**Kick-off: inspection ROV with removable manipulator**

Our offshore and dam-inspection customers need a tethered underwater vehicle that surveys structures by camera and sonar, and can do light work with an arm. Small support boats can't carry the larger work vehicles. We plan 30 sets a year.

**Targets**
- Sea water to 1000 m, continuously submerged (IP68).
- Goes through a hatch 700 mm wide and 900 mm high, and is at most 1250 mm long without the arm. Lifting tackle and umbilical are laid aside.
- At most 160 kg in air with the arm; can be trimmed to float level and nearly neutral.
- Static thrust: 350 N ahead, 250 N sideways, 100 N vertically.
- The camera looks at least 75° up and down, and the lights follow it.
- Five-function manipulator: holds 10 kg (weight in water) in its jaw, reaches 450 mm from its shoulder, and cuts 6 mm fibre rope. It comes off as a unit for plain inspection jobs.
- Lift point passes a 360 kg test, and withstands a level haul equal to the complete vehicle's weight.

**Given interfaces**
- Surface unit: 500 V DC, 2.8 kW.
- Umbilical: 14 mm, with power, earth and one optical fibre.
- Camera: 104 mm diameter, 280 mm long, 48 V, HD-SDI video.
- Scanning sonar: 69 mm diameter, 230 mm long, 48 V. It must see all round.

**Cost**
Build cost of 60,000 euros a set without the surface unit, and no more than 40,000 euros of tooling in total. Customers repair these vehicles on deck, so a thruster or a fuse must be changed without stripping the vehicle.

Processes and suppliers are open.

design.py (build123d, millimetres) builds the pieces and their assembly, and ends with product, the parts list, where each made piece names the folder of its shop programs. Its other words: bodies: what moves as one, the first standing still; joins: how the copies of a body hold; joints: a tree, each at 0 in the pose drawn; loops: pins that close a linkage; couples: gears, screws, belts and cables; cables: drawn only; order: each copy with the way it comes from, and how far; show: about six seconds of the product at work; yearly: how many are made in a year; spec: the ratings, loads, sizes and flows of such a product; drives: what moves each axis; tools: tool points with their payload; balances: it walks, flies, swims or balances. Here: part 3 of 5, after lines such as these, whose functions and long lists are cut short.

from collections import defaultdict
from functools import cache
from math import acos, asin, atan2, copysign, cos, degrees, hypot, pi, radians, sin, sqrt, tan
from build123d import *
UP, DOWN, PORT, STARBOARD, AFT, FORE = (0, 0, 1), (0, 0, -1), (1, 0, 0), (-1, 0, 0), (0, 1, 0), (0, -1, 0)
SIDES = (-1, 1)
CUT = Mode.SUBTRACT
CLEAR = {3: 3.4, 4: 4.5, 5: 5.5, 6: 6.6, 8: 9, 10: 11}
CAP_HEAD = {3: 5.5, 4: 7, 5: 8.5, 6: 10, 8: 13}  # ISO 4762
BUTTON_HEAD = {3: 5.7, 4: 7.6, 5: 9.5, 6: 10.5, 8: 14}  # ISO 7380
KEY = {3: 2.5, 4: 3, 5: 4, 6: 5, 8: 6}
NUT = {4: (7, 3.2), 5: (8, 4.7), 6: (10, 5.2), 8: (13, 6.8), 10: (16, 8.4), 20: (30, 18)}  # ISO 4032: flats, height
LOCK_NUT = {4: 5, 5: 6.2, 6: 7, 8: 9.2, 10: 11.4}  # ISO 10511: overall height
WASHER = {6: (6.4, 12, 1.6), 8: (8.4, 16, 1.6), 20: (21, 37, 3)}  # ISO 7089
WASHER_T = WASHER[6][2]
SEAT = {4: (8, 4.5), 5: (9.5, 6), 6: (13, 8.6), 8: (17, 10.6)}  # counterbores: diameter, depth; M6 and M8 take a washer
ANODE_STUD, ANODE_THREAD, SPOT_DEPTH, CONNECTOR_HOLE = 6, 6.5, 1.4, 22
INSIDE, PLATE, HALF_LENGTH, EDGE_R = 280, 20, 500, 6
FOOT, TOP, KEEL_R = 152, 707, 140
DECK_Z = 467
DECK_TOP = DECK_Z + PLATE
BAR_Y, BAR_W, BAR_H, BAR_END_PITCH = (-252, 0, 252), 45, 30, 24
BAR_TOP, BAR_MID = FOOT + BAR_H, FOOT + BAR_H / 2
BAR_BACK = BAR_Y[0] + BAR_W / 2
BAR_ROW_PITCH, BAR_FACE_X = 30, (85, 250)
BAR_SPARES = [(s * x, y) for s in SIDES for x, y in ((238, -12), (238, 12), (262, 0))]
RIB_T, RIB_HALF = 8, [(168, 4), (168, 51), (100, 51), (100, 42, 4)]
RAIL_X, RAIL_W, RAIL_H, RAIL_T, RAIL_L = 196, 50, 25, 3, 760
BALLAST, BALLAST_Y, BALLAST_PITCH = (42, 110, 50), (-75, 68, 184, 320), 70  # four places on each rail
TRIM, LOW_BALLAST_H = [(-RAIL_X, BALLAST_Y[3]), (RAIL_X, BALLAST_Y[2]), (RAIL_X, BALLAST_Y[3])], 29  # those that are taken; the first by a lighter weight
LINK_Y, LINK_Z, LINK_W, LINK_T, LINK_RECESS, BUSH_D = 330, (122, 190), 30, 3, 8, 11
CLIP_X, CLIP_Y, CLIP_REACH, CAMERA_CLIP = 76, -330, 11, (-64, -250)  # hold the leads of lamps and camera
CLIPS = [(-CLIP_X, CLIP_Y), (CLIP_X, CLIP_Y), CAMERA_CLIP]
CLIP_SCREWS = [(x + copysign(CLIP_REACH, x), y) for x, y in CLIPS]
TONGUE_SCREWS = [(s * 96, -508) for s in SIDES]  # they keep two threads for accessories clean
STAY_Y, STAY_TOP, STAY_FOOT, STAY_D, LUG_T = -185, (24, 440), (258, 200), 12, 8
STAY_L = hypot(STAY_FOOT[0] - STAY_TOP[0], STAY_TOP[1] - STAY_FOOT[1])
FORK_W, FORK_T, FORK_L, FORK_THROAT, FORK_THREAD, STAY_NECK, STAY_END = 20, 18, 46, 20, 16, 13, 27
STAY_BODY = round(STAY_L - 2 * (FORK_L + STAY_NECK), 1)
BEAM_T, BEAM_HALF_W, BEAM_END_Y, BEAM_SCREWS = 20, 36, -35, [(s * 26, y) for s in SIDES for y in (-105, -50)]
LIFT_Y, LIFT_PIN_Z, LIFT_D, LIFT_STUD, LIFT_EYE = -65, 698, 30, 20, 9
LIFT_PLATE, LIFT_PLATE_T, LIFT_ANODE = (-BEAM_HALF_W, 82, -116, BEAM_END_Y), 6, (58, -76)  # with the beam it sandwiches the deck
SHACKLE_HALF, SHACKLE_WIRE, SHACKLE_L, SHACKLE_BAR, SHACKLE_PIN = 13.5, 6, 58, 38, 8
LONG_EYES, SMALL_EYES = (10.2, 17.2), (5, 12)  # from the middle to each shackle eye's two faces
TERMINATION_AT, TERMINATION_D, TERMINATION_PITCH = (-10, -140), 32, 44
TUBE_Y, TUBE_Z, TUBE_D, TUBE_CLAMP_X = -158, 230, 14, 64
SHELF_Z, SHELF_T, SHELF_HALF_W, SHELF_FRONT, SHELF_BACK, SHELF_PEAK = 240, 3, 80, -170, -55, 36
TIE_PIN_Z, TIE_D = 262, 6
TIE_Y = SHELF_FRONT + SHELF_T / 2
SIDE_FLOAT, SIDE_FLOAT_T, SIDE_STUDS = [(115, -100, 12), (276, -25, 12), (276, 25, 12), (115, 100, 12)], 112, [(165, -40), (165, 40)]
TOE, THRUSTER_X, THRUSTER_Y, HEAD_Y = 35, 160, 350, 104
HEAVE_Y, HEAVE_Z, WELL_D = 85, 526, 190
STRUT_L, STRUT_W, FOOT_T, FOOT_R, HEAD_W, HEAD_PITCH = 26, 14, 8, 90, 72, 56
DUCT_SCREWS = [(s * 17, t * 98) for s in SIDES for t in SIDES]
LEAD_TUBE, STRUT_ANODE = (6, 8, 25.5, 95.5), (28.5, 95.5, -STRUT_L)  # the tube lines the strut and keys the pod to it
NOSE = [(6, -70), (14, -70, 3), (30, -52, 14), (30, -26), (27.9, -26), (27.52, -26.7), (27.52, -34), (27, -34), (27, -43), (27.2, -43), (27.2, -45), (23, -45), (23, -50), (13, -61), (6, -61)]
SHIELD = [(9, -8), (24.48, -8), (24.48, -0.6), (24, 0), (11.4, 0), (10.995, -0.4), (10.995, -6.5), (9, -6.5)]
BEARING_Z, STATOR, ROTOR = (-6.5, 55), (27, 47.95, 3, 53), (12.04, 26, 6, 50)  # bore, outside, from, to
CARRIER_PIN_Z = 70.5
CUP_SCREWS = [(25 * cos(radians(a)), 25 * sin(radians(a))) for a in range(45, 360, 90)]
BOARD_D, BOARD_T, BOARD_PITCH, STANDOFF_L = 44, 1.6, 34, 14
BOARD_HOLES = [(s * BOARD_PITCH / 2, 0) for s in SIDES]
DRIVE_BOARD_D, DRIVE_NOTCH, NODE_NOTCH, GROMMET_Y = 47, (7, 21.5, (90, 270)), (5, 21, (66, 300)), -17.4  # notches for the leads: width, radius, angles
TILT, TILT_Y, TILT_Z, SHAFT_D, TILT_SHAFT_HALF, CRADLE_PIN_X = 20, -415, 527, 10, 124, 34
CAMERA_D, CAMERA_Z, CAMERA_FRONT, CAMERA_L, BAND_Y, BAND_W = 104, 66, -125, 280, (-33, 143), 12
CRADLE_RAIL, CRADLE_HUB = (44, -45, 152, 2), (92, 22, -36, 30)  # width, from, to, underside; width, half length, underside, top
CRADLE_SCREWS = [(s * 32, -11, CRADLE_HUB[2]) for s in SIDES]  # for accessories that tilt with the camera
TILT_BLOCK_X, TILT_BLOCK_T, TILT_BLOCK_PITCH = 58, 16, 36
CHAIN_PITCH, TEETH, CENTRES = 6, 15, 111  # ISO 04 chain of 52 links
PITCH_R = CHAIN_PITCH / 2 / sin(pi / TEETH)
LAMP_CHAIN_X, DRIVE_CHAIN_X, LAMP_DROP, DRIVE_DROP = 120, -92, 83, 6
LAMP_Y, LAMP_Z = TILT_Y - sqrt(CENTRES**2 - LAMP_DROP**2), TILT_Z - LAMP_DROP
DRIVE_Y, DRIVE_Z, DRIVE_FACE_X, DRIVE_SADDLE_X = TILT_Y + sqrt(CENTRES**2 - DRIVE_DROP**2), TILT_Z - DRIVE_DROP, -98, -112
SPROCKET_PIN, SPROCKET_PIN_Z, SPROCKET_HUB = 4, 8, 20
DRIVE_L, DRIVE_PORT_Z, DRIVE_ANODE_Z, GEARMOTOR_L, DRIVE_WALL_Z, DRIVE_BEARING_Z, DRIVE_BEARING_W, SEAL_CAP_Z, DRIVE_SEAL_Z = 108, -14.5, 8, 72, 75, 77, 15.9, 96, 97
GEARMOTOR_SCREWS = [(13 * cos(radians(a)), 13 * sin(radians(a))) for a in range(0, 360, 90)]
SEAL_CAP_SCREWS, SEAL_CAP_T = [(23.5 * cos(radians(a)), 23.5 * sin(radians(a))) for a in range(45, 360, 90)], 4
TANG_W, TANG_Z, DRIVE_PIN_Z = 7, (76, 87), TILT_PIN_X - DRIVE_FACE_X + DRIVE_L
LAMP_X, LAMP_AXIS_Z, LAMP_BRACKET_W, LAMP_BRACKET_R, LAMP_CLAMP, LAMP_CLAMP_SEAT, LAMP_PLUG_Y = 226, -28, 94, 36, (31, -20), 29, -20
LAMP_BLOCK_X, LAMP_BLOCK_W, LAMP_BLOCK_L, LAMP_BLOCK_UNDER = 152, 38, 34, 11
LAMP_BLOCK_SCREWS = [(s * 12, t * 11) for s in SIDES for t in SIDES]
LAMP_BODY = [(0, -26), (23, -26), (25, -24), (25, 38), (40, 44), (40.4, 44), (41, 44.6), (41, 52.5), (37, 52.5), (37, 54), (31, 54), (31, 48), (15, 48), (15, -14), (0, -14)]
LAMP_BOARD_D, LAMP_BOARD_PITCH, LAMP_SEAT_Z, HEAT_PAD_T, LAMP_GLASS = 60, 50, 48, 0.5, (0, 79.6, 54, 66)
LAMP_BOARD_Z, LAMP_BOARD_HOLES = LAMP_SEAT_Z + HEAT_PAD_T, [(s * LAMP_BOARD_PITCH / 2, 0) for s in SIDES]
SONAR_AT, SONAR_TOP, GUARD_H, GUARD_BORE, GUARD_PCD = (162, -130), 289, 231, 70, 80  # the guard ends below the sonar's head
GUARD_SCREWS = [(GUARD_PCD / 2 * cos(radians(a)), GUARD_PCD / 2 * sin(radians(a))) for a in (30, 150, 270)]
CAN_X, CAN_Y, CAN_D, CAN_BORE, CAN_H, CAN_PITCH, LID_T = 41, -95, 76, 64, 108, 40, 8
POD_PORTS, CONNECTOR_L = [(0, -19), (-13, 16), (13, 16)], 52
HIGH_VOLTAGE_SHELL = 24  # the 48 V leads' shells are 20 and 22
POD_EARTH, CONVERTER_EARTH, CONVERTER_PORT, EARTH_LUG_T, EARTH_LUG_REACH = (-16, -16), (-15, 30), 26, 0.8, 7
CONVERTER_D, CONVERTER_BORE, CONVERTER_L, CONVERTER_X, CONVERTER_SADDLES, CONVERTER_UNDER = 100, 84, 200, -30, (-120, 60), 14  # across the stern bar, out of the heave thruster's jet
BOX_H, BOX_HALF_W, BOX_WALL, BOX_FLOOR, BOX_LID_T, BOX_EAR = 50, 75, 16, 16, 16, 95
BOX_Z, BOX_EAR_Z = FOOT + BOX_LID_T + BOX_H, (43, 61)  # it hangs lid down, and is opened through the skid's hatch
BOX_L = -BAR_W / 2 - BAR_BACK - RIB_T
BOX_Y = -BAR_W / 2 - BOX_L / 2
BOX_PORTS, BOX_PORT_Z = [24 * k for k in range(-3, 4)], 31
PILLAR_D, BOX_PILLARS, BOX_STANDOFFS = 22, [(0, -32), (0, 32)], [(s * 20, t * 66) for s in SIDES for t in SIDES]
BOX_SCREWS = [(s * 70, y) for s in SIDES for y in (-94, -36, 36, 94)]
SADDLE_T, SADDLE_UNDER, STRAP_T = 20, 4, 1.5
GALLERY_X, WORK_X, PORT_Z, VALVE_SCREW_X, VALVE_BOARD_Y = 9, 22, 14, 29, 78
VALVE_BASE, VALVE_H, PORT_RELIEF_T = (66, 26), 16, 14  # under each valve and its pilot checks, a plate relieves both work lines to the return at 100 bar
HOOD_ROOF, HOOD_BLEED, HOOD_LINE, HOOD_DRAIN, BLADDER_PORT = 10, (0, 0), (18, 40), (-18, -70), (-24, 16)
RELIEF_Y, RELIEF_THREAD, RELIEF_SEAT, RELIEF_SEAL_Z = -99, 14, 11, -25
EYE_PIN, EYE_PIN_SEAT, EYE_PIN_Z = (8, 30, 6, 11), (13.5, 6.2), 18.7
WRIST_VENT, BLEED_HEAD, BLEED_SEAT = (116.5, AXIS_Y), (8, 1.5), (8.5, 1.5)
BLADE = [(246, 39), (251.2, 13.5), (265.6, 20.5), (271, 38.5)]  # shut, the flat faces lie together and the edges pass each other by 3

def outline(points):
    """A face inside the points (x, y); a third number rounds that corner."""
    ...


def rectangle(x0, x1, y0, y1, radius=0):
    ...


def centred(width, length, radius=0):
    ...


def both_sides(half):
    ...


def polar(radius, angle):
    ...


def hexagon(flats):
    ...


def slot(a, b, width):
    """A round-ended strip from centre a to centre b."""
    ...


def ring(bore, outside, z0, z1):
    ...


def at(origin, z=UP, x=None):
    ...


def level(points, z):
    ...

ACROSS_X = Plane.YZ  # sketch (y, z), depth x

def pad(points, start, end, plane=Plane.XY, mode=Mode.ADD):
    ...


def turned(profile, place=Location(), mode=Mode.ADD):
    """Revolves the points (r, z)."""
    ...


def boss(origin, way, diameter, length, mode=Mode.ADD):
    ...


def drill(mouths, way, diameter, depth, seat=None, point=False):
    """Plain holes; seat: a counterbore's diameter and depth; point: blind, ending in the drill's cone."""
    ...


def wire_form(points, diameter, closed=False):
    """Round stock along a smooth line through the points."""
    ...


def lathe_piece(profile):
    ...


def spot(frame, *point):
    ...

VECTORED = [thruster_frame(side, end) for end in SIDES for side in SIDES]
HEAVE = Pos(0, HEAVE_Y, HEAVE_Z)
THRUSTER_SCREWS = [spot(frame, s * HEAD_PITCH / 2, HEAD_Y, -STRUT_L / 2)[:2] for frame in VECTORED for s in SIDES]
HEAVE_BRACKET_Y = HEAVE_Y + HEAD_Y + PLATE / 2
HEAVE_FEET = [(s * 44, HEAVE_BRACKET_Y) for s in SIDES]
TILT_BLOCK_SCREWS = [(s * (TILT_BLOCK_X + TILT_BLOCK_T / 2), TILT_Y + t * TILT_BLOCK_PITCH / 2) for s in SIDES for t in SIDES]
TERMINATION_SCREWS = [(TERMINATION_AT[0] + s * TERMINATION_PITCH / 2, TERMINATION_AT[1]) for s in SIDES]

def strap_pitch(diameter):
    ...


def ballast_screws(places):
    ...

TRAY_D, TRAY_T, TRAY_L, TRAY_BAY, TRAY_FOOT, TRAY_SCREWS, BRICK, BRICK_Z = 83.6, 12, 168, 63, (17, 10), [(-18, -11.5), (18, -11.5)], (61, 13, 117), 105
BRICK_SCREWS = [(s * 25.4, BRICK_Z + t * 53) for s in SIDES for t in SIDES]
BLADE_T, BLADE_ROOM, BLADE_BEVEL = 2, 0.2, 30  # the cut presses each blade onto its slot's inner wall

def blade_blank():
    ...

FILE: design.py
@cache
def make_rope_blade():
    """Its flat face is the jaw's middle plane, and its bevel faces outward."""
    a, b = Vector(BLADE[1]), Vector(BLADE[2])
    edge = Plane(origin=a, x_dir=Vector(UP).cross(b - a), z_dir=b - a)
    with BuildPart() as p:
        blade_blank()
        pad([(0, 0), (0, BLADE_T), (BLADE_T / tan(radians(BLADE_BEVEL)), BLADE_T)], -10, 40, edge, CUT)
    return p.part


# ---------------------------------------------------------------- bought parts
def shank(size, length):
    return [(0, -length), (size / 2 - 0.4, -length), (size / 2, 0.4 - length), (size / 2, 0)]


@cache
def make_cap_screw(size, length):
    r = CAP_HEAD[size] / 2
    with BuildPart() as p:
        turned([*shank(size, length), (r, 0), (r, 0.9 * size), (r - 0.1 * size, size), (0, size)])
        pad(hexagon(KEY[size]), 0.45 * size, size, mode=CUT)
    return p.part


@cache
def make_button_screw(size, length):
    r, height = BUTTON_HEAD[size] / 2, 0.55 * size
    with BuildPart() as p:
        turned([*shank(size, length), (r, 0), (r, 0.15 * height), (0.75 * r, 0.75 * height, size / 3), (0.4 * r, height), (0, height)])
        pad(hexagon(0.62 * size), 0.4 * height, height, mode=CUT)
    return p.part


@cache
def make_shoulder_screw():
    diameter, length, size, threaded = EYE_PIN
    r = diameter / 2 - 0.015
    with BuildPart() as p:
        turned([*shank(size, length + threaded)[:-1], (size / 2, -length), (r - 0.25, -length), (r, 0.9 - length), (r, 0), (6.5, 0), (6.5, 5), (6, 5.5), (0, 5.5)])
        pad(hexagon(4), 2.2, 5.5, mode=CUT)
    return p.part


@cache
def make_set_screw(size, length):
    with BuildPart() as p:
        turned([*shank(size, length), (0, 0)])
        pad(hexagon(size / 2), -0.39 * length, 0, mode=CUT)
    return p.part


@cache
def make_stud(size, length):
    return lathe_piece([*shank(size, length), (0, 0)])


def nut(size, flats, height, crown=()):
    with BuildPart() as p:
        pad(hexagon(flats), 0, height)
        turned([(size / 2, 0), (flats / 2, 0), (0.6 * flats, 0.12 * size), (0.6 * flats, height - 0.12 * size), (flats / 2, height), (size / 2, height)], mode=Mode.INTERSECT)
        if crown:
            turned(crown)
    return p.part


@cache
def make_nut(size):
    return nut(size, *NUT[size])


@cache
def make_lock_nut(size):
    (flats, height), top = NUT[size], LOCK_NUT[size]
    return nut(size, flats, height, [(size / 2, height), (0.47 * flats, height), (0.4 * flats, top), (size / 2, top)])


@cache
def make_dome_nut():
    return nut(6, 10, 4.8, [(3, 4.8), (4.75, 4.8), (4.75, 12, 4.5), (0, 12), (0, 7.2), (3, 7.2)])


@cache
def make_spindle_nut():
    return nut(12, 17, 6)


@cache
def make_ring(bore, outside, z0, z1):
    """Dowels, bearing rings, magnet rings, glass"""
    return lathe_piece(ring(bore, outside, z0, z1))


def make_washer(bore, outside, thickness):
    return make_ring(bore, outside, 0, thickness)


def make_insert(size, length):
    return make_ring(size, size + 1, -length, 0)


@cache
def make_o_ring(bore, cord):
    with BuildPart() as p:
        Torus((bore + cord) / 2, cord / 2)
    return p.part


@cache
def make_cord_seal(width, length, radius):
    with BuildPart() as p:
        add(Solid.sweep(Face(Wire.make_circle(1, Plane((0, -length / 2, 0), z_dir=PORT))), outline(centred(width, length, radius)).outer_wire()))
    return p.part


@cache
def make_standoff(length):
    with BuildPart() as p:
        pad(hexagon(5), 0, length)
        turned([*shank(3, 5), (0, 0)])
        drill([(0, 0, length)], DOWN, 3, min(length - 0.5, 7))
    return p.part


@cache
def make_stator():
    bore, outside, z0, z1 = STATOR
    return lathe_piece([(bore / 2 + 1, z0), (outside / 2 - 2, z0, 2), (outside / 2 - 2, z0 + 5), (outside / 2, z0 + 5), (outside / 2, z1 - 5), (outside / 2 - 2, z1 - 5), (outside / 2 - 2, z1, 2), (bore / 2 + 1, z1), (bore / 2, z1 - 5), (bore / 2, z0 + 5)])


@cache
def make_test_plug(size):
    with BuildPart() as p:
        turned([*shank(size, 8), (10.5, 0), (10.5, 1.5), (9.5, 2.5), (0, 2.5)])
        pad(hexagon(5), -2, 2.5, mode=CUT)
    return p.part


@cache
def make_connector(size=10, stem=8):
    r = size / 2
    return lathe_piece([*shank(size, stem), (r + 2.8, 0), (r + 2.8, 10), (r + 5, 10), (r + 5, 28), (r + 3, 28), (r + 3, 40), (r, CONNECTOR_L), (0, CONNECTOR_L)])


@cache
def make_high_voltage_connector():
    """Its shell is larger than any of the 48 V leads', so that neither kind of plug enters the other's socket."""
    r = HIGH_VOLTAGE_SHELL / 2
    return lathe_piece([*shank(10, 8), (7.8, 0), (7.8, 13), (r, 13), (r, 33), (9, 33), (9, 42), (5, CONNECTOR_L), (0, CONNECTOR_L)])


@cache
def make_angle_connector():
    """Its lead leaves toward +y."""
    with BuildPart() as p:
        turned([*shank(10, 8), (9, 0), (9, 31, 5), (0, 31)])
        turned([(0, 0), (7, 0), (7, 18), (5, 28), (0, 28)], at((0, 0, 22), AFT))
    return p.part


@cache
def make_lamp_socket():
    return lathe_piece([*shank(10, 8), (7.8, 0), (7.8, 7), (6, 7), (6, 19), (5, 20), (0, 20)])


@cache
def make_lamp_plug():
    with BuildPart() as p:
        pad(rectangle(-18, 18, -16, 18, 2), 7, 36)
        drill([(0, 0, 7)], UP, 11.6, 14)  # it stretches over the socket's neck
        turned([(0, 36), (11, 36), (11, 52, 8), (5, 64), (0, 64)], Pos(0, 6, 0))
    return p.part


@cache
def make_termination():
    with BuildPart() as p:
        turned([(0, -122), (11, -122), (TERMINATION_D / 2, -112), (TERMINATION_D / 2, 40), (9, 70), (0, 70)])
        pad(slot((-TERMINATION_PITCH / 2, 0), (TERMINATION_PITCH / 2, 0), 16), 0, 5)
        drill([(s * TERMINATION_PITCH / 2, 0, 5) for s in SIDES], DOWN, CLEAR[5], 5)
    return p.part


@cache
def make_sprocket(pinned=False):
    """Its teeth lie about z = 0, a gap on +x; the hub is toward +z."""
    with BuildPart() as p:
        turned([(5, -1.2), (PITCH_R + 0.9, -1.2), (PITCH_R + 0.9, 1.2), (SPROCKET_HUB / 2, 1.2), (SPROCKET_HUB / 2, 12.6), (5, 12.6)])
        drill([(*polar(PITCH_R, 360 * k / TEETH), -2) for k in range(TEETH)], UP, 4.2, 4)
        drill([(SPROCKET_HUB / 2, 0, SPROCKET_PIN_Z)], STARBOARD, SPROCKET_PIN, SPROCKET_HUB if pinned else SPROCKET_HUB / 2)
    return p.part


def rollers():
    """Where the chain's pins lie, for sprockets at (0, 0) and (CENTRES, 0)."""
    step = 360 / TEETH
    return [*(polar(PITCH_R, 270 - step * k) for k in range(8)), *((CHAIN_PITCH * (k + 0.5), PITCH_R) for k in range(18)),
            *((CENTRES + x, y) for x, y in (polar(PITCH_R, 90 - step * k) for k in range(8))), *((CENTRES - CHAIN_PITCH * (k + 0.5), -PITCH_R) for k in range(18))]


@cache
def make_chain():
    with BuildPart() as p:
        for z0, z1 in ((-2.8, -1.4), (1.4, 2.8)):
            pad(slot((0, 0), (CENTRES, 0), 2 * PITCH_R + 5), z0, z1)
            pad(slot((0, 0), (CENTRES, 0), 2 * PITCH_R - 5), z0, z1, mode=CUT)
        with Locations(*rollers()):
            Cylinder(1.9, 7)
    return p.part


@cache
def make_gearmotor():
    with BuildPart() as p:
        turned([(0, 0), (17.95, 0), (17.95, GEARMOTOR_L), (5.05, GEARMOTOR_L), (5.05, GEARMOTOR_L - 7), (12.1, GEARMOTOR_L - 7), (12.1, GEARMOTOR_L - 11.2), (0, GEARMOTOR_L - 11.2)])
        drill(level(GEARMOTOR_SCREWS, GEARMOTOR_L), DOWN, 3, 6)
    return p.part


@cache
def make_gearmotor_shaft():
    """With the last stage's planet carrier."""
    with BuildPart() as p:
        turned(ring(0, 24, GEARMOTOR_L - 11.1, GEARMOTOR_L - 7.1))
        turned(ring(0, SHAFT_D, GEARMOTOR_L - 7.1, TANG_Z[1]))
        for s in SIDES:
            pad(rectangle(s * TANG_W / 2, s * SHAFT_D, -5, 5), *TANG_Z, mode=CUT)
    return p.part


@cache
def make_camera():
    r = CAMERA_D / 2
    return lathe_piece([(0, 9), (5, 9), (5, 0), (r - 4, 0), (r, 4), (r, CAMERA_L - 26), (r - 3, CAMERA_L - 22), (0, CAMERA_L - 22)])


@cache
def make_camera_head():
    with BuildPart() as p:
        turned([(0, -22), (49, -22), (49, -2), (47, 0), (40, 0), (40, -7), (34, -7), (28, -14), (22, -14), (22, -9), (19, -9), (17, -13), (13, -13), (13, -10), (10, -10), (9, -13), (0, -11)])
        drill([(*polar(36, 225), -7)], DOWN, 4, 2)
    return p.part


@cache
def make_camera_port():
    return lathe_piece(ring(0, 80, -7, -2))


@cache
def make_band_clamp():
    """Goes round the camera and the cradle's rail; z is the camera's axis, +y its top."""
    r, half, under = CAMERA_D / 2, CRADLE_RAIL[0] / 2, CRADLE_RAIL[3] - CAMERA_Z
    with BuildPart() as p:
        for grow, mode in ((0.8, Mode.ADD), (0, CUT)):
            corner = (half + grow, under - grow)
            touch = degrees(atan2(corner[1], corner[0]) + acos((r + grow) / hypot(*corner)))
            boss((0, 0, -BAND_W / 2), UP, 2 * (r + grow), BAND_W, mode)
            pad(both_sides([polar(r + grow - 0.01, touch), corner]), -BAND_W / 2, BAND_W / 2, mode=mode)
        pad(rectangle(-14, 14, r + 0.3, r + 10, 3), -6.5, 6.5)
        boss((14, r + 5.5, 0), PORT, 7, 5)
    return p.part


@cache
def make_heat_pad():
    with BuildPart() as p:
        turned(ring(30, LAMP_BOARD_D, 0, HEAT_PAD_T))
        drill(level(LAMP_BOARD_HOLES, 0), UP, 4, HEAT_PAD_T)
    return p.part


@cache
def make_wave_washer():
    """Three waves, 0.2 higher than the gap of 1 behind the bearing."""
    rims = [Edge.make_spline([Vector(*polar(r, a), 0.25 + 0.45 * cos(radians(3 * a))) for a in range(0, 360, 15)], periodic=True) for r in (8.6, 10.7)]
    return Solid.extrude(Face.make_surface_from_curves(*rims), (0, 0, 0.3))


@cache
def make_link_bush():
    return lathe_piece([(4, -1.5), (10, -1.5), (10, 0), (BUSH_D / 2, 0), (BUSH_D / 2, 11.8), (4, 11.8)])


@cache
def make_cable_clip():
    """Hangs under z = 0; the cable runs along y."""
    with BuildPart() as p:
        pad(rectangle(0, CLIP_REACH + 6, -5, 5), -1.6, 0)
        boss((0, -5, -4), AFT, 8, 10)
        drill([(0, -5, -4)], AFT, 6, 10)
        drill([(CLIP_REACH, 0, 0)], DOWN, CLEAR[5], 2)
    return p.part


@cache
def make_earth_lug():
    """A ring terminal; its barrel lies toward +x."""
    with BuildPart() as p:
        boss((0, 0, 0), UP, 8, EARTH_LUG_T)
        pad(rectangle(0, EARTH_LUG_REACH, -1.6, 1.6), 0, EARTH_LUG_T)
        pad(rectangle(EARTH_LUG_REACH - 2.5, EARTH_LUG_REACH + 2.5, -1.8, 1.8), 0, 3)
        drill([(0, 0, 0)], UP, 4.3, EARTH_LUG_T)
    return p.part


@cache
def make_grommet():
    return lathe_piece([(3, -8), (4.25, -8), (4.25, 0), (5.2, 0), (5.2, 1), (3, 1)])


@cache
def make_sonar():
    return lathe_piece([(0, 69), (5, 69), (5, 60), (34.5, 60), (34.5, GUARD_H - 6), (28, GUARD_H), (28, SONAR_TOP, 5), (0, SONAR_TOP)])


@cache
def make_long_shackle():
    """The pin lies along x through the origin."""
    path = Wire([Edge.make_line((-SHACKLE_HALF, 0, 4), (-SHACKLE_HALF, 0, SHACKLE_L)), Edge.make_three_point_arc((-SHACKLE_HALF, 0, SHACKLE_L), (0, 0, SHACKLE_L + SHACKLE_HALF), (SHACKLE_HALF, 0, SHACKLE_L)), Edge.make_line((SHACKLE_HALF, 0, SHACKLE_L), (SHACKLE_HALF, 0, 4))])
    with BuildPart() as p:
        add(Solid.sweep(Face(Wire.make_circle(SHACKLE_WIRE / 2, Plane((-SHACKLE_HALF, 0, 4)))), path))
        boss((-SHACKLE_HALF, 0, SHACKLE_BAR + 4), PORT, 5, 2 * SHACKLE_HALF)
        for s in SIDES:
            boss((s * LONG_EYES[0], 0, 0), (s, 0, 0), 17, LONG_EYES[1] - LONG_EYES[0])
        drill([(-20, 0, 0)], PORT, SHACKLE_PIN, 40)
        drill([(0, 0, 0)], PORT, SHACKLE_PIN + 0.2, 20)
    return p.part


@cache
def make_small_shackle():
    """The pin lies along y through the origin."""
    with BuildPart() as p:
        add(wire_form([(0, -8.2, 4), (0, -8.6, 16), (0, -8, 27), (0, 0, 34), (0, 8, 27), (0, 8.6, 16), (0, 8.2, 4)], 5.5))
        for s in SIDES:
            boss((0, s * SMALL_EYES[0], 0), (0, s, 0), 16, SMALL_EYES[1] - SMALL_EYES[0])
        drill([(0, -15, 0)], AFT, SHACKLE_PIN, 30)
        drill([(0, 0, 0)], FORE, SHACKLE_PIN + 0.2, 15)
    return p.part


@cache
def make_shackle_pin(half):
    """Plain between the eyes and threaded only in the far one; a seizing wire goes through its head."""
    with BuildPart() as p:
        turned([*shank(SHACKLE_PIN, 2 * half), (6, 0), (6, 2.5), (0, 2.5)])
        pad(rectangle(-5.5, 5.5, 2, 13, 5)[2:] + [(-5.5, 2), (5.5, 2)], -2, 2, ACROSS_X)
        drill([(2, 0, 8)], STARBOARD, 3, 4)
    return p.part


GRIP_LINE = [(-36, LIFT_Y, 853), (-8, LIFT_Y, 883), (35, LIFT_Y, 908), (78, LIFT_Y, 928)]
GRIP_D = 19
GRIP_EYES = [[(4, -10, 8), (3, -10, -20), (15, -6, -54), (36, -2.7, -69), (47, -2.7, -61), (33, -4, -30), (14, -4, 1)], [(5, 10, 8), (16, 9, -22), (20, 5, -50), (36, 2.7, -68), (44, 2.7, -58), (29, 4, -30), (14, 4, 1)]]


def grip_path():
    return Edge.make_spline([Vector(q) - Vector(GRIP_LINE[0]) for q in GRIP_LINE])


@cache
def make_cable_grip():
    """A spiral-wound sleeve on the umbilical, with two sleeved eyes."""
    path = grip_path()
    section = lambda d, t: Wire.make_circle(d / 2, Plane(origin=path @ t, z_dir=path % t))
    with BuildPart() as p:
        add(Solid.sweep(Face(section(GRIP_D, 0), [section(14.2, 0)]), Wire([path])))
        add([Solid.extrude(Face(section(22, k / 28), [section(17, k / 28)]), (path % (k / 28)) * 2.6) for k in range(2, 27)])
        for eye in GRIP_EYES:
            add(wire_form(eye, 5))
    return p.part


@cache
def make_saddle_strap(diameter):
    r, wide = diameter / 2, strap_pitch(diameter) + 9
    with BuildPart() as p:
        pad(rectangle(-wide, wide, -r / 2, STRAP_T - r / 2), -SADDLE_T / 2, SADDLE_T / 2)
        for grow, mode in ((STRAP_T, Mode.ADD), (0, CUT)):
            pad([(-r - grow, -r / 2), (r + grow, -r / 2), (r + grow, r + grow, r + grow), (-r - grow, r + grow, r + grow)], -SADDLE_T / 2, SADDLE_T / 2, mode=mode)
        drill([(s * strap_pitch(diameter), 0, 0) for s in SIDES], FORE, CLEAR[5], r)
    return p.part


@cache
def make_ballast(height=BALLAST[2]):
    width, length, _ = BALLAST
    with BuildPart() as p:
        pad(centred(width, length, 4), 0, height)
        drill([(0, s * BALLAST_PITCH / 2, 0) for s in SIDES], UP, 6, 18)
    return p.part


@cache
def make_anode():
    return lathe_piece([(2.75, 0), (7, 0), (7, 5, 2), (2.75, 5)])


@cache
def make_stud_anode(diameter, height, stud):
    with BuildPart() as p:
        turned([*shank(stud, ANODE_STUD), (diameter / 2, 0), (diameter / 2, height, 2), (0, height)])
        pad(centred(diameter, 2), height - 3, height, mode=CUT)
    return p.part


@cache
def make_brick():
    width, height, length = BRICK
    with BuildPart() as p:
        pad(centred(width, length, 2), 0, height)
        drill([(x, z - BRICK_Z, 0) for x, z in BRICK_SCREWS], UP, CLEAR[3], height)
    return p.part


@cache
def make_module():
    """A potted sensor or modem module on the boards' hole pitch."""
    with BuildPart() as p:
        pad(centred(42, 26, 3), 0, 3)
        pad(centred(26, 26, 2), 3, 22)
        drill(level(BOARD_HOLES, 0), UP, 3.2, 3)
    return p.part


@cache
def make_depth_sensor():
    return lathe_piece([*shank(10, 8), (9, 0), (9, 10), (6, 10), (6, 70), (0, 70)])


@cache
def make_power_pack():
    with BuildPart() as p:
        turned([(0, -150), (46, -150), (50, -146), (50, 100), (36, 104), (36, 160), (0, 160)])
        boss((20, 0, -150), DOWN, 20, 40)
        for s in SIDES:
            boss((s * 16, 0, 160), UP, 14, 16)
    return p.part


@cache
def make_compensator():
    with BuildPart() as p:
        turned([(0, -110), (8, -110), (8, -96), (50, -96, 12), (50, 96, 12), (8, 96), (8, 110), (0, 110)])
        boss((*BLADDER_PORT, -96), DOWN, 10, 14)
    return p.part


@cache
def make_valve():
    with BuildPart() as p:
        pad(centred(*VALVE_BASE, 1), 0, VALVE_H)
        for s in SIDES:
            boss((s * 13, 0, VALVE_H), UP, 22, 24)
        drill([(s * VALVE_SCREW_X, s * 8, 0) for s in SIDES], UP, CLEAR[3], VALVE_H)
    return p.part


@cache
def make_port_relief():
    """A sandwich plate on the valve's four ports, with a relief cartridge in each end."""
    with BuildPart() as p:
        pad(centred(*VALVE_BASE, 1), 0, PORT_RELIEF_T)
        for s in SIDES:
            boss((s * VALVE_BASE[0] / 2, -s * 5, PORT_RELIEF_T / 2), (s, 0, 0), 9, 1)
        drill([(s * VALVE_SCREW_X, s * 8, 0) for s in SIDES], UP, CLEAR[3], PORT_RELIEF_T)
    return p.part


@cache
def make_relief_valve():
    r, z = RELIEF_SEAT / 2 - 0.02, RELIEF_SEAL_Z
    with BuildPart() as p:
        turned([(0, z - 3), (r - 0.4, z - 3), (r, z - 2.6), (r, z - 1), (4.35, z - 1), (4.35, z + 1), (r, z + 1), (r, z + 5), (4.5, z + 5), (4.5, -9), *shank(RELIEF_THREAD, 9)[1:], (7, 26), (0, 26)])
        pad(hexagon(17), 0, 7)
    return p.part


@cache
def make_cartridge():
    with BuildPart() as p:
        turned([*shank(12, 9), (7, 0), (7, 26), (0, 26)])
        pad(hexagon(14), 0, 7)
    return p.part


@cache
def make_bleed_screw():
    r, height = BLEED_HEAD[0] / 2, BLEED_HEAD[1]
    with BuildPart() as p:
        turned([*shank(5, 6), (r, 0), (r, height), (0, height)])
        pad(hexagon(3), -1.5, height, mode=CUT)
    return p.part


@cache
def make_hose_fitting():
    with BuildPart() as p:
        turned([(1, -4), (2.5, -4), (2.5, 0), (3.9, 0), (3.9, 30), (1, 30)])
        pad(hexagon(9), 0, 12)
        drill([(0, 0, 12)], DOWN, 2, 12)
    return p.part


@cache
def make_hose_elbow():
    """Its hose leaves toward +y."""
    with BuildPart() as p:
        turned([*shank(5, 3), (4, 0), (4, 9), (0, 9)])
        boss((0, 0, 5), AFT, 6.5, 12)
    return p.part


@cache
def make_tie(width, depth, radius):
    """Drawn tight round a section; its head is toward -y."""
    with BuildPart() as p:
        pad(centred(width + 2.4, depth + 2.4, radius + 1.2), -2, 2)
        pad(centred(width, depth, radius), -2, 2, mode=CUT)
        pad(rectangle(-3, 3, -depth / 2 - 7, -depth / 2 - 0.5, 1), -3, 3)
    return p.part


def make_round_tie(diameter):
    return make_tie(diameter, diameter, diameter / 2)


# ---------------------------------------------------------------- putting it together
PLACES, BODIES, JOINS = defaultdict(list), defaultdict(list, frame=[]), []


def heading(frame, way):
    return tuple(round(v, 6) for v in (Vector(spot(frame, *way)) - frame.position).normalized())


class Bench:
    """A group of pieces that is put together in its own frame, step by step."""

    def __init__(self, name, frame=Location(), body="frame"):
        self.name, self.frame, self.body, self.steps = name, frame, body, []

    def copy(self, piece, place=Location(), body=None):
        PLACES[piece].append(self.frame * place)
        name = f"{piece}-{len(PLACES[piece])}"
        BODIES[body or self.body].append(name)
        return name

    def step(self, names, way=UP, travel=300, **how):
        self.steps.append({"put": names, **(how or {"from": heading(self.frame, way), "travel": travel})})
        return names

    def put(self, piece, place=Location(), way=UP, travel=300, body=None, join=None, **how):
        (name,) = self.step([self.copy(piece, place, body)], way, travel, **how)
        if join:
            JOINS.append([name, *join])
        return name

    def several(self, piece, points, way, travel=40, body=None):
        """Like parts at the points; each comes from the side that its z axis faces."""
        return self.step([self.copy(piece, at(point, way), body) for point in points], way, travel)

    def screws(self, kind, size, length, points, way=UP, body=None):
        return self.several(f"{kind} screw M{size}x{length}", points, way, length + 2, body)

    def on_washers(self, size, length, points, way=UP):
        """Cap screws whose washers lie on the points."""
        self.several(f"Washer M{size}", points, way, 15)
        self.screws("Cap", size, length, [Vector(point) + Vector(way) * WASHER_T for point in points], way)

    def inserts(self, size, points, way, host):
        JOINS.extend([name, host, "press"] for name in self.several(f"Insert {size}", points, way, 10))

    def anode(self, point, way, body=None):
        self.several("Stud anode", [point], way, 10, body)

    def seal(self, size, place, way=UP, travel=30, body=None):
        return self.put(f"O-ring {size}", place, way, travel, body)

    def bolt(self, size, length, point, way, grip, body=None):
        """A cap screw through grip, with a lock nut."""
        self.screws("Cap", size, length, [point], way, body)
        self.several(f"Lock nut M{size}", [Vector(point) - Vector(way) * grip], -Vector(way), length - grip + 2, body)

    def mount(self, other, way=UP, travel=400):
        self.steps.append({"group": other.name, "steps": other.steps})
        self.step([f"@{other.name}"], way, travel)


def board_on_posts(bench, board, face, length=STANDOFF_L, holes=BOARD_HOLES, module=None):
    """face: the frame of the surface that takes the posts."""
    way = heading(face, UP)
    points = lambda z: [spot(face, x, y, z) for x, y in holes]
    bench.several(f"Standoff M3x{length}", points(0), way, 8)
    name = bench.put(board, face * Pos(0, 0, length), way, 60)
    top = length + BOARD_T
    if module:
        bench.several(f"Standoff M3x{STANDOFF_L}", points(top), way, 8)
        bench.put(module, face * Pos(0, 0, top + STANDOFF_L), way, 60)
        top += STANDOFF_L + 3
    bench.screws("Cap", 3, 8 if module else 6, points(top), way)
    return name


def end_shield(bench, housing):
    shield = bench.put("End shield", way=DOWN, join=(housing, "glue"))  # retaining compound
    bench.put("Grommet", at((0, GROMMET_Y, SHIELD[0][1]), DOWN), DOWN, 12, join=(shield, "press"))
    return shield


def close_nose(bench):
    bench.seal("52x1.5", Pos(0, 0, -30), DOWN)
    bench.put("Nose cap", way=DOWN)
    bench.several("Test plug M12", [(0, 0, NOSE[0][1])], DOWN)


def strap_down(bench, frame, size, places, screw, held, insert):
    """Saddles, what lies in them, straps and screws; frame: z along the housing, y up."""
    up, small = heading(frame, AFT), "Small " * (size < 100)
    for z in places:
        bench.put(f"{small}saddle".capitalize(), frame * Pos(0, 0, z), up)
    insert()
    for z in places:
        bench.put(f"{small}saddle strap".capitalize(), frame * Pos(0, 0, z), up, 120, join=(f"{held}-1", "clamp"))
    bench.screws("Cap", 5, screw, [spot(frame, s * strap_pitch(size), STRAP_T - size / 4, z) for z in places for s in SIDES], up)


THRUSTER_NAMES = ["starboard bow", "port bow", "starboard stern", "port stern", "heave"]
THRUSTER_FRAMES = [*VECTORED, HEAVE]

def thruster(name, frame):
    turning = f"{name} propeller"
    rotor = Bench(f"{name} rotor", frame, turning)
    shaft = rotor.put("Motor shaft")
    rotor.put("Motor rotor", way=DOWN, join=(shaft, "glue"))
    outers = []
    for z, way in zip(BEARING_Z, (DOWN, UP)):
        inner, outer = rotor.step([rotor.copy("Bearing inner ring", Pos(0, 0, z)), rotor.copy("Bearing outer ring", Pos(0, 0, z), "frame")], way, 60)
        JOINS.append([inner, shaft, "press"])
        outers.append(outer)
    coupling = Bench(f"{name} inner coupling", frame, turning)
    carrier = coupling.put("Magnet carrier")
    magnets = coupling.put("Inner magnet ring", join=(carrier, "glue"))
    screw = Bench(f"{name} screw", frame, turning)
    hub = screw.put("Propeller")
    screw.put("Propeller bush", way=DOWN, join=(hub, "glue"))
    JOINS.append([screw.put("Outer magnet ring", way=DOWN, join=(hub, "glue")), magnets, "magnet"])
    b = Bench(f"{name} thruster", frame)
    pod = b.put("Thruster pod")
    b.put("Wave washer", Pos(0, 0, BEARING_Z[1] + 7), DOWN)
    b.put("Motor stator", way=DOWN, join=(pod, "glue"))
    b.mount(rotor, DOWN)
    JOINS.extend([[outers[0], end_shield(b, pod), "press"], [outers[1], pod, "glue"]])  # bonded under the washer's preload
    b.mount(coupling)
    b.put("Dowel 3x32", at((-16, 0, CARRIER_PIN_Z), PORT), PORT, 40, turning, (carrier, "press"))
    b.seal("35x2", Pos(0, 0, 64.75))
    b.put("Barrier cup")
    b.screws("Cap", 3, 8, level(CUP_SCREWS, 68))
    b.seal("53x1.5", Pos(0, 0, -4.5), DOWN, 50)
    b.seal("52x1.5", Pos(0, 0, -22), DOWN)
    b.put("Strut", way=DOWN)
    b.put("Lead tube", at((0, 0, -STRUT_L / 2), AFT), AFT, 90)
    b.several("Connector", [(0, HEAD_Y, -STRUT_L / 2)], AFT)
    b.anode(STRUT_ANODE, DOWN)
    board_on_posts(b, "Drive board", at((0, 0, SHIELD[0][1]), DOWN, PORT))  # the leads come up through its notches and plug in from the nose
    close_nose(b)
    b.mount(screw)
    b.several("Washer M8", [(0, 0, 115)], UP)
    b.several("Lock nut M8", [(0, 0, 116.6)], UP)
    shroud = Bench(f"{name} duct", frame)
    shroud.inserts("M4x8", level(DUCT_SCREWS, 0), DOWN, shroud.put("Duct"))
    b.mount(shroud)
    b.screws("Cap", 4, 35, [(x, y, -STRUT_L) for x, y in DUCT_SCREWS if y > 0], DOWN)
    b.screws("Button", 4, 16, [(x, y, -FOOT_T) for x, y in DUCT_SCREWS if y < 0], DOWN)
    return b


def chain_frame(x, a, b):
    return at((x, *a), PORT, (0, b[0] - a[0], b[1] - a[1]))


TILT_AT, LAMP_AT, DRIVE_AT = (TILT_Y, TILT_Z), (LAMP_Y, LAMP_Z), (DRIVE_Y, DRIVE_Z)
CHAINS = [chain_frame(-LAMP_CHAIN_X, TILT_AT, LAMP_AT), chain_frame(LAMP_CHAIN_X, TILT_AT, LAMP_AT), chain_frame(DRIVE_CHAIN_X, TILT_AT, DRIVE_AT)]


def tooth_gap(chain, far, side):
    """The way to that gap of a sprocket in step with its chain which is nearest the side."""
    return max((Vector(heading(chain, (*polar(1, (90 if far else 270) + 360 * k / TEETH), 0))) for k in range(TEETH)), key=Vector(side).dot)


def sprocket(bench, chain, far, hub, end, screw_side, body, pinned=False):
    """hub: the side of x that the hub faces; end: the side that it goes on from. The lamps' sprockets have a set screw, by which their aim is set."""
    gap = tooth_gap(chain, far, screw_side)
    place = at(spot(chain, CENTRES * far, 0, 0), (hub, 0, 0), gap)
    name = bench.put("Pinned sprocket" if pinned else "Sprocket", place, (end, 0, 0), 60, body)
    if pinned:
        bench.put("Spring pin", at(spot(place, -SPROCKET_HUB / 2, 0, SPROCKET_PIN_Z), gap), gap, SPROCKET_HUB + 2, body, (name, "press"))
    else:
        bench.screws("Set", 4, 5, [spot(place, SPROCKET_HUB / 2, 0, SPROCKET_PIN_Z)], gap, body)
    return name


TILT_FRAME = Pos(0, TILT_Y, TILT_Z) * Rot(TILT, 0, 0)
LAMP_FRAMES = {s: Pos(s * LAMP_X, LAMP_Y, LAMP_Z) * Rot(TILT, 0, 0) for s in SIDES}
LAMP_AXIS = at((0, 0, LAMP_AXIS_Z), FORE, PORT)
LAMP_NAMES = {-1: "starboard lamp", 1: "port lamp"}
DRIVE_FRAME = at((DRIVE_FACE_X - DRIVE_L, DRIVE_Y, DRIVE_Z), PORT, AFT)
LAMP_SPROCKETS, TILT_SPROCKETS = {}, {}


def lamp(side):
    name, frame = LAMP_NAMES[side], LAMP_FRAMES[side]
    head, axis, socket = Bench(f"{name} head", frame, name), LAMP_AXIS, (0, LAMP_PLUG_Y, LAMP_AXIS_Z + 23.5)
    head.put("Lamp body", axis)
    head.several("Lamp socket", [socket], UP)
    head.anode(spot(axis, 0, 0, LAMP_BODY[0][1]), AFT)
    head.put("Heat pad", axis * Pos(0, 0, LAMP_SEAT_Z), FORE)
    head.put("Lamp board", axis * Pos(0, 0, LAMP_BOARD_Z), FORE)
    head.screws("Cap", 3, 6, [spot(axis, *hole, LAMP_BOARD_Z + BOARD_T) for hole in LAMP_BOARD_HOLES], FORE)
    head.seal("74x2", axis * Pos(0, 0, 53.25), FORE)
    head.put("Lamp glass", axis, FORE)
    head.put("Glass gasket", axis, FORE)
    head.put("Lamp bezel", axis, FORE)
    grub, holder = side * (9 - LAMP_BRACKET_W / 2), Bench(f"{name} bracket", frame, name)
    bracket = holder.put("Lamp bracket")
    holder.inserts("M4x6", [(s * 29, 1 - LAMP_BRACKET_R, 0) for s in SIDES], FORE, bracket)
    holder.inserts("M5x8", [(grub, LAMP_BRACKET_R - 1, 0)], AFT, bracket)
    holder.put("Lamp cap", at((side * LAMP_BRACKET_W / 2, 0, 0), (side, 0, 0)), (side, 0, 0), 15, join=(bracket, "glue"))
    head.mount(holder)
    head.put("Lamp clamp", axis * Pos(0, 0, -LAMP_CLAMP[1]), DOWN)
    head.screws("Cap", 5, 70, [(s * LAMP_CLAMP[0], LAMP_CLAMP[1], LAMP_CLAMP_SEAT) for s in SIDES])
    head.put("Lamp plug", Pos(*socket), join=(f"Lamp socket-{1 + (side > 0)}", "press"))  # a rubber plug, pushed on
    head.put("Lamp shaft", at((-side * LAMP_X, 0, 0), (side, 0, 0)), (-side, 0, 0))
    head.screws("Set", 5, 30, [(grub, 34.98, 0)], AFT)
    b = Bench(name)
    b.mount(head)
    b.put("Lamp block", Pos(side * LAMP_BLOCK_X, LAMP_Y, LAMP_Z), (-side, 0, 0))
    LAMP_SPROCKETS[side] = sprocket(b, CHAINS[side > 0], 1, side, -side, DOWN, name)
    return b


def camera():
    axis = at((0, CAMERA_FRONT, CAMERA_Z), FORE, PORT)
    c = Bench("camera", TILT_FRAME, "camera")
    c.inserts("M4x8", CRADLE_SCREWS, DOWN, c.put("Camera cradle"))
    c.screws("Button", 4, 8, CRADLE_SCREWS, DOWN)
    c.step([c.copy("Camera", axis * Pos(0, 0, -CAMERA_L)), c.copy("Camera head", axis), c.copy("Camera port", axis)])
    for y in BAND_Y:
        c.put("Band clamp", at((0, y, CAMERA_Z), FORE, PORT), join=("Camera-1", "clamp"), in_place="opened")
    c.put("Video angle connector", at((0, CAMERA_FRONT + CAMERA_L, CAMERA_Z), AFT, PORT), AFT)
    c.put("Tilt shaft", at((0, 0, 0), PORT, AFT), PORT)
    c.bolt(4, 50, (CRADLE_PIN_X, -CRADLE_HUB[1], 0), FORE, 2 * CRADLE_HUB[1])
    b = Bench("camera on its blocks")
    b.mount(c)
    for s in SIDES:
        b.put("Tilt block", Pos(s * (TILT_BLOCK_X + TILT_BLOCK_T / 2), TILT_Y, DECK_TOP), (s, 0, 0))
    TILT_SPROCKETS[0] = sprocket(b, CHAINS[2], 0, 1, -1, FORE, "camera", pinned=True)
    for s in SIDES:
        TILT_SPROCKETS[s] = sprocket(b, CHAINS[s > 0], 0, -s, s, FORE, "camera")
    return b


def tilt_drive():
    clocked = at(DRIVE_FRAME.position, PORT, tooth_gap(CHAINS[2], 1, UP))
    output = Bench("tilt output", clocked, "tilt motor")
    shaft = output.put("Drive shaft")
    inner, _ = output.step([output.copy("Thrust bearing inner ring", Pos(0, 0, DRIVE_BEARING_Z)), output.copy("Thrust bearing outer ring", Pos(0, 0, DRIVE_BEARING_Z), "frame")], DOWN, 40)
    JOINS.append([inner, shaft, "press"])
    closure = Bench("tilt seals", DRIVE_FRAME)
    cap = closure.put("Seal cap")
    for z in (DRIVE_SEAL_Z, DRIVE_SEAL_Z + 5):
        closure.put("Shaft seal", Pos(0, 0, z), join=(cap, "press"))
    b = Bench("tilt housing", DRIVE_FRAME)
    housing = b.put("Tilt housing")
    b.step([b.copy("Gearmotor"), b.copy("Gearmotor shaft", DRIVE_FRAME.inverse() * clocked, "tilt motor")], DOWN)
    b.screws("Button", 3, 8, level(GEARMOTOR_SCREWS, DRIVE_WALL_Z))
    b.mount(output)
    b.seal("35x2", Pos(0, 0, SEAL_CAP_Z - 0.75))
    b.mount(closure)
    b.screws("Cap", 3, 8, level(SEAL_CAP_SCREWS, SEAL_CAP_Z + SEAL_CAP_T))
    end_shield(b, housing)
    b.several("Connector", [(0, 30 - SPOT_DEPTH, DRIVE_PORT_Z)], AFT)
    b.anode((0, 30 - SPOT_DEPTH, DRIVE_ANODE_Z), AFT)
    board_on_posts(b, "Node board", at((0, 0, SHIELD[0][1]), DOWN, PORT))
    close_nose(b)
    whole = Bench("tilt drive")
    whole.mount(b)
    TILT_SPROCKETS["motor"] = sprocket(whole, CHAINS[2], 1, 1, 1, UP, "tilt motor", pinned=True)
    return whole


def stay(side):
    top, foot = (Vector(side * x, STAY_Y, z) for x, z in (STAY_TOP, STAY_FOOT))
    b = Bench(f"stay {side}", at(top, foot - top, Vector(AFT).cross(foot - top)))
    rod = b.put("Stay rod", Pos(0, 0, (STAY_L - STAY_BODY) / 2))
    b.put("Nut M10", Pos(0, 0, FORK_L), DOWN)
    b.put("Stay fork", at((0, 0, 0), FORE, PORT), DOWN)
    b.put("Nut M10", Pos(0, 0, STAY_L - FORK_L - NUT[10][1]))
    b.put("Stay fork", at((0, 0, STAY_L), AFT, PORT))
    if side > 0:
        b.put("Stay tie", Pos(0, 0, FORK_L + STAY_NECK + 6), join=(rod, "tie"), in_place="tied")
    return b


def upper_deck():
    b = Bench("deck")
    b.put("Deck", Pos(0, 0, DECK_Z))
    b.put("Lift beam", Pos(0, 0, DECK_Z), DOWN)
    b.put("Lift plate", Pos(0, 0, DECK_TOP))
    b.on_washers(6, 40, level(BEAM_SCREWS, DECK_TOP + LIFT_PLATE_T))
    b.several("Large stud anode", [(*LIFT_ANODE, DECK_TOP + LIFT_PLATE_T)], UP)
    b.put("Lift post", Pos(0, LIFT_Y, DECK_Z))
    b.several("Washer M20", [(0, LIFT_Y, DECK_Z - BEAM_T)], DOWN)
    b.several("Nut M20", [(0, LIFT_Y, DECK_Z - BEAM_T - WASHER[LIFT_STUD][2])], DOWN)
    b.put("Umbilical termination", Pos(*TERMINATION_AT, DECK_TOP))
    b.screws("Cap", 5, 20, level(TERMINATION_SCREWS, DECK_TOP + 5))
    b.put("Stud M6x170", Pos(0, TIE_Y, DECK_Z - 3), DOWN)
    for z in (DECK_Z - BEAM_T - NUT[6][1], TIE_PIN_Z + FORK_L):
        b.put("Nut M6", Pos(0, TIE_Y, z), DOWN)
    b.put("Tie fork", at((0, TIE_Y, TIE_PIN_Z), FORE, PORT), DOWN)
    anode = (0, STAY_Y - LUG_T / 2, STAY_TOP[1] + 3)
    b.several("Anode", [anode], FORE)
    b.screws("Button", 5, 8, [Vector(anode) + Vector(0, -5, 0)], FORE)
    for s in SIDES:
        b.mount(stay(s), DOWN)
        b.bolt(6, 25, (s * STAY_TOP[0], STAY_Y - FORK_T / 2, STAY_TOP[1]), FORE, FORK_T)
    b.step([b.copy("Cable clip", Pos(x, y, DECK_Z) * Rot(0, 0, 180 * (x < 0))) for x, y in CLIPS], DOWN, 20)
    b.screws("Button", 5, 12, level(CLIP_SCREWS, DECK_Z - 1.6), DOWN)
    b.screws("Button", 6, 12, level(TONGUE_SCREWS, DECK_Z), DOWN)
    for name, frame in zip(THRUSTER_NAMES, VECTORED):
        b.mount(thruster(name, frame), DOWN)
    b.on_washers(6, 25, level(THRUSTER_SCREWS, DECK_TOP - SEAT[6][1]))
    heave = thruster(THRUSTER_NAMES[4], HEAVE)
    heave.put("Heave bracket", Pos(0, HEAVE_BRACKET_Y - HEAVE_Y, DECK_TOP - HEAVE_Z), AFT)
    heave.on_washers(6, 25, [(s * HEAD_PITCH / 2, HEAD_Y + PLATE - SEAT[6][1], -STRUT_L / 2) for s in SIDES], AFT)
    b.mount(heave)
    b.on_washers(6, 60, level(HEAVE_FEET, HEAVE_Z - STRUT_L / 2 + 16))
    for s in SIDES:
        b.mount(lamp(s), DOWN)
        b.screws("Cap", 5, 50, [(s * LAMP_BLOCK_X + x, LAMP_Y + y, LAMP_Z - LAMP_BLOCK_UNDER) for x, y in LAMP_BLOCK_SCREWS], DOWN)
    b.mount(camera())
    b.screws("Cap", 5, 60, level(TILT_BLOCK_SCREWS, TILT_Z + 2))
    strap_down(b, DRIVE_FRAME, 60, [DRIVE_SADDLE_X - DRIVE_FRAME.position.X], 35, "Tilt housing", lambda: b.mount(tilt_drive()))
    for chain in CHAINS:
        b.put("Chain", chain, in_place="wound")
    sonar = Bench("sonar", Pos(*SONAR_AT, DECK_TOP))
    sonar.put("Sonar")
    sonar.several("Connector", [(0, 0, 60)], DOWN)
    sonar.put("Sonar guard")
    for angle in (30, 150, 270):
        sonar.screws("Set", 6, 10, [(*polar(44.5, angle), 150)], (*polar(1, angle), 0))
    b.mount(sonar)
    b.screws("Cap", 5, 25, [(SONAR_AT[0] + x, SONAR_AT[1] + y, DECK_Z + SEAT[5][1]) for x, y in GUARD_SCREWS], DOWN)
    for s in SIDES:
        studs, under = [(s * x, y) for x, y in SIDE_STUDS], DECK_Z - 2 * SIDE_FLOAT_T
        b.several("Stud M10x260", level(studs, DECK_TOP), UP, 270)
        for layer in (1, 2):
            b.put("Side float", Pos(0, 0, DECK_Z - layer * SIDE_FLOAT_T) * Rot(0, 0, 90 - 90 * s), DOWN)
        b.several("Wide washer M10", level(studs, under), DOWN)
        b.several("Lock nut M10", level(studs, under - 3), DOWN)
    return b


CONVERTER_FRAME = at((CONVERTER_X, BAR_Y[2], BAR_TOP + CONVERTER_UNDER + CONVERTER_D / 2), STARBOARD, FORE)
CONVERTER_END = CONVERTER_FRAME * at((0, 0, -CONVERTER_L / 2), DOWN, STARBOARD)
BOX_FRAME = at((0, BOX_Y, BOX_Z), DOWN, STARBOARD)
CAN_TOP = SHELF_Z + SHELF_T + CAN_H + LID_T
LEAD_LOOP = Vector(-26, -186, 262), Vector(-138, -184, 246)  # the foot of the orange lead's loop
POD_INLET = Pos(POD_PORTS[0][0] - CAN_X, POD_PORTS[0][1] + CAN_Y, CAN_TOP) * Rot(0, 0, 128)


def earth_point(bench, point):
    """Under a lid, where it is left bare."""
    for k, piece in enumerate(("Earth lug", "Toothed lock washer")):
        bench.put(piece, at((*point, -14 - k * EARTH_LUG_T), DOWN, PORT), DOWN, 10)
    bench.screws("Button", 4, 8, [(*point, -14 - 2 * EARTH_LUG_T)], DOWN)


def converter():
    stack = Bench("converter stack", CONVERTER_END)
    stack.put("Converter lid")
    stack.seal("84x2", Pos(0, 0, -3.25), DOWN)
    stack.step([stack.copy(piece, Pos(0, s * CONVERTER_PORT, LID_T)) for s, piece in zip(SIDES, ("Power connector", "High-voltage inlet"))], UP, 40)
    stack.anode((0, 0, LID_T), UP)
    earth_point(stack, CONVERTER_EARTH)
    tray = at((0, 0, -14), DOWN, PORT)
    stack.put("Converter tray", tray, DOWN)
    stack.screws("Cap", 5, 20, [spot(tray, x, y, TRAY_FOOT[1]) for x, y in TRAY_SCREWS], DOWN)
    for turn, way in ((0, AFT), (180, FORE)):
        face = at((0, 0, -14), AFT, PORT) * Rot(0, turn, 0) * Pos(0, 0, TRAY_T / 2)
        stack.put("DC converter", face * Pos(0, BRICK_Z, 0), way)
        stack.screws("Cap", 3, 18, [spot(face, x, y, BRICK[1]) for x, y in BRICK_SCREWS], way)
    blind = Bench("converter's blind end", CONVERTER_FRAME * Pos(0, 0, CONVERTER_L / 2))
    blind.put("Converter lid")
    blind.seal("84x2", Pos(0, 0, -3.25), DOWN)
    blind.step([blind.copy(f"Test plug M{size}", Pos(0, s * CONVERTER_PORT, LID_T)) for s, size in zip(SIDES, (12, 10))], UP, 40)
    blind.anode((0, 0, LID_T), UP)
    b = Bench("converter", CONVERTER_FRAME)
    b.put("Converter tube")
    b.mount(stack, DOWN)
    b.mount(blind)
    return b


def upright_pod(side):
    frame = Pos(side * CAN_X, CAN_Y, SHELF_Z + SHELF_T)
    top = Bench(f"pod lid {side}", frame * Pos(0, 0, CAN_H))
    top.put("Pod lid")
    top.seal("64x2", Pos(0, 0, -3.25), DOWN)
    for piece, port in zip(("Depth sensor", "Test plug M10", "Connector") if side > 0 else ("Optical connector", "Video connector", "High-voltage outlet"), POD_PORTS):
        top.put(piece, Pos(*port, LID_T) * Rot(0, 0, 128), travel=10)
    top.anode((0, 0, LID_T), UP)
    if side < 0:
        earth_point(top, POD_EARTH)
    board_on_posts(top, "Node board", at((0, 0, -14), DOWN, PORT), module="Compass module" if side > 0 else "Fibre multiplexer")
    b = Bench(f"upright pod {side}", frame)
    b.put("Pod can")
    b.mount(top)
    return b


def junction_box():
    b = Bench("junction box", BOX_FRAME)
    b.put("Junction box")
    for side in SIDES:
        for k, y in enumerate(BOX_PORTS):
            piece = {(1, 6): "Power connector", (-1, 1): "Video connector", (-1, 2): "Video connector"}.get((side, k), "Connector")
            b.several(piece, [(-side * BOX_HALF_W, y, BOX_PORT_Z)], (-side, 0, 0), 14)
    b.anode((0, BOX_L / 2, BOX_FLOOR), AFT)
    board_on_posts(b, "Junction board", Pos(0, 0, BOX_FLOOR), 6, BOX_STANDOFFS)
    cover = Bench("junction lid", Pos(0, BOX_Y, FOOT))
    cover.put("Junction lid")
    cover.put("Box seal", Pos(0, 0, BOX_LID_T - 0.75))
    b.mount(cover)
    b.screws("Cap", 4, 20, level(BOX_SCREWS, BOX_H + BOX_LID_T - SEAT[4][1]))
    return b


def keel():
    b, face = Bench("keel"), BAR_Y[0] - BAR_W / 2
    b.mount(junction_box())
    b.put("Cable rib", at((0, BAR_BACK + RIB_T, FOOT), FORE, PORT), FORE)
    b.put("Cross bar", Pos(0, BAR_Y[0], FOOT), FORE)
    b.on_washers(6, 65, [(s * BAR_FACE_X[0], face, BAR_MID) for s in SIDES], FORE)
    for s in SIDES:
        b.put("Stay foot", Pos(s * STAY_FOOT[0], BAR_BACK, BAR_MID), AFT)
    b.on_washers(6, 60, [(s * BAR_FACE_X[1], face, BAR_MID) for s in SIDES], FORE)
    b.screws("Button", 5, 6, [(x, BAR_Y[0] + y, BAR_TOP) for x, y in BAR_SPARES])
    b.put("Cross bar", Pos(0, BAR_Y[1], FOOT), AFT)
    b.on_washers(6, 60, [(s * BAR_FACE_X[0], BAR_W / 2, BAR_MID) for s in SIDES], AFT)
    floor = BAR_TOP + RAIL_T
    for s in SIDES:
        b.put("Rail", at((s * RAIL_X, 0, BAR_TOP), UP, AFT))
    b.put("Cross bar", Pos(0, BAR_Y[2], FOOT), DOWN)
    b.screws("Button", 6, 20, [(s * RAIL_X, y, floor) for s in SIDES for y in BAR_Y])
    b.several("Low ballast", level(TRIM[:1], floor), UP, 100)
    b.several("Ballast", level(TRIM[1:], floor), UP, 100)
    b.screws("Cap", 6, 16, level(ballast_screws(TRIM), BAR_TOP), DOWN)
    saddles = [CONVERTER_FRAME * Pos(0, 0, CONVERTER_X - x) for x in CONVERTER_SADDLES]
    b.step([b.copy("Converter saddle", place) for place in saddles], UP, 100)
    b.screws("Cap", 5, 25, [spot(place, 0, -CONVERTER_D / 2 - SEAT[5][1], 0) for place in saddles])
    b.mount(converter())
    for place in saddles:
        b.put("Saddle strap", place, UP, 120, join=("Converter tube-1", "clamp"))
    b.screws("Cap", 5, 20, [spot(place, s * strap_pitch(CONVERTER_D), STRAP_T - CONVERTER_D / 4, 0) for place in saddles for s in SIDES])
    shelf = Bench("shelf")
    shelf.put("Shelf", Pos(0, SHELF_FRONT, SHELF_Z))
    for s in SIDES:
        shelf.mount(upright_pod(s))
        shelf.screws("Cap", 5, 10, [(s * CAN_X, CAN_Y + t * CAN_PITCH / 2, SHELF_Z) for t in SIDES], DOWN)
        shelf.put("Tube clamp", Pos(s * TUBE_CLAMP_X, TUBE_Y, TUBE_Z), DOWN)
        shelf.screws("Button", 5, 16, [(s * TUBE_CLAMP_X, TUBE_Y + 17, SHELF_Z + SHELF_T)])
    shelf.put("Cross tube", at((0, TUBE_Y, TUBE_Z), PORT), PORT, 450)
    for s in SIDES:
        shelf.put("Tube post", Pos(s * RAIL_X, TUBE_Y, floor), (s, 0, 0))
        shelf.screws("Set", 5, 10, [(s * RAIL_X, TUBE_Y, TUBE_Z + TUBE_D / 2 + 10)])
    b.mount(shelf)
    b.screws("Cap", 6, 16, [(s * RAIL_X, TUBE_Y, BAR_TOP) for s in SIDES], DOWN)
    return b


def side_plane(side):
    return at((side * INSIDE, 0, 0), (side, 0, 0), (0, side, 0))


def side_plate(piece, side, z):
    """With the two bushes that take the skid links' screws."""
    b = Bench(f"{piece.lower()} {side}", side_plane(side))
    plate = b.put(piece)
    for s in SIDES:
        b.put("Link bush", Pos(s * LINK_Y, z), DOWN, 15, join=(plate, "press"))
    return b


LONG_SHACKLE = Pos(0, LIFT_Y, LIFT_PIN_Z)
SMALL_SHACKLE = LONG_SHACKLE * Pos(0, 0, SHACKLE_L + SHACKLE_HALF - (SHACKLE_WIRE + SHACKLE_PIN) / 2)
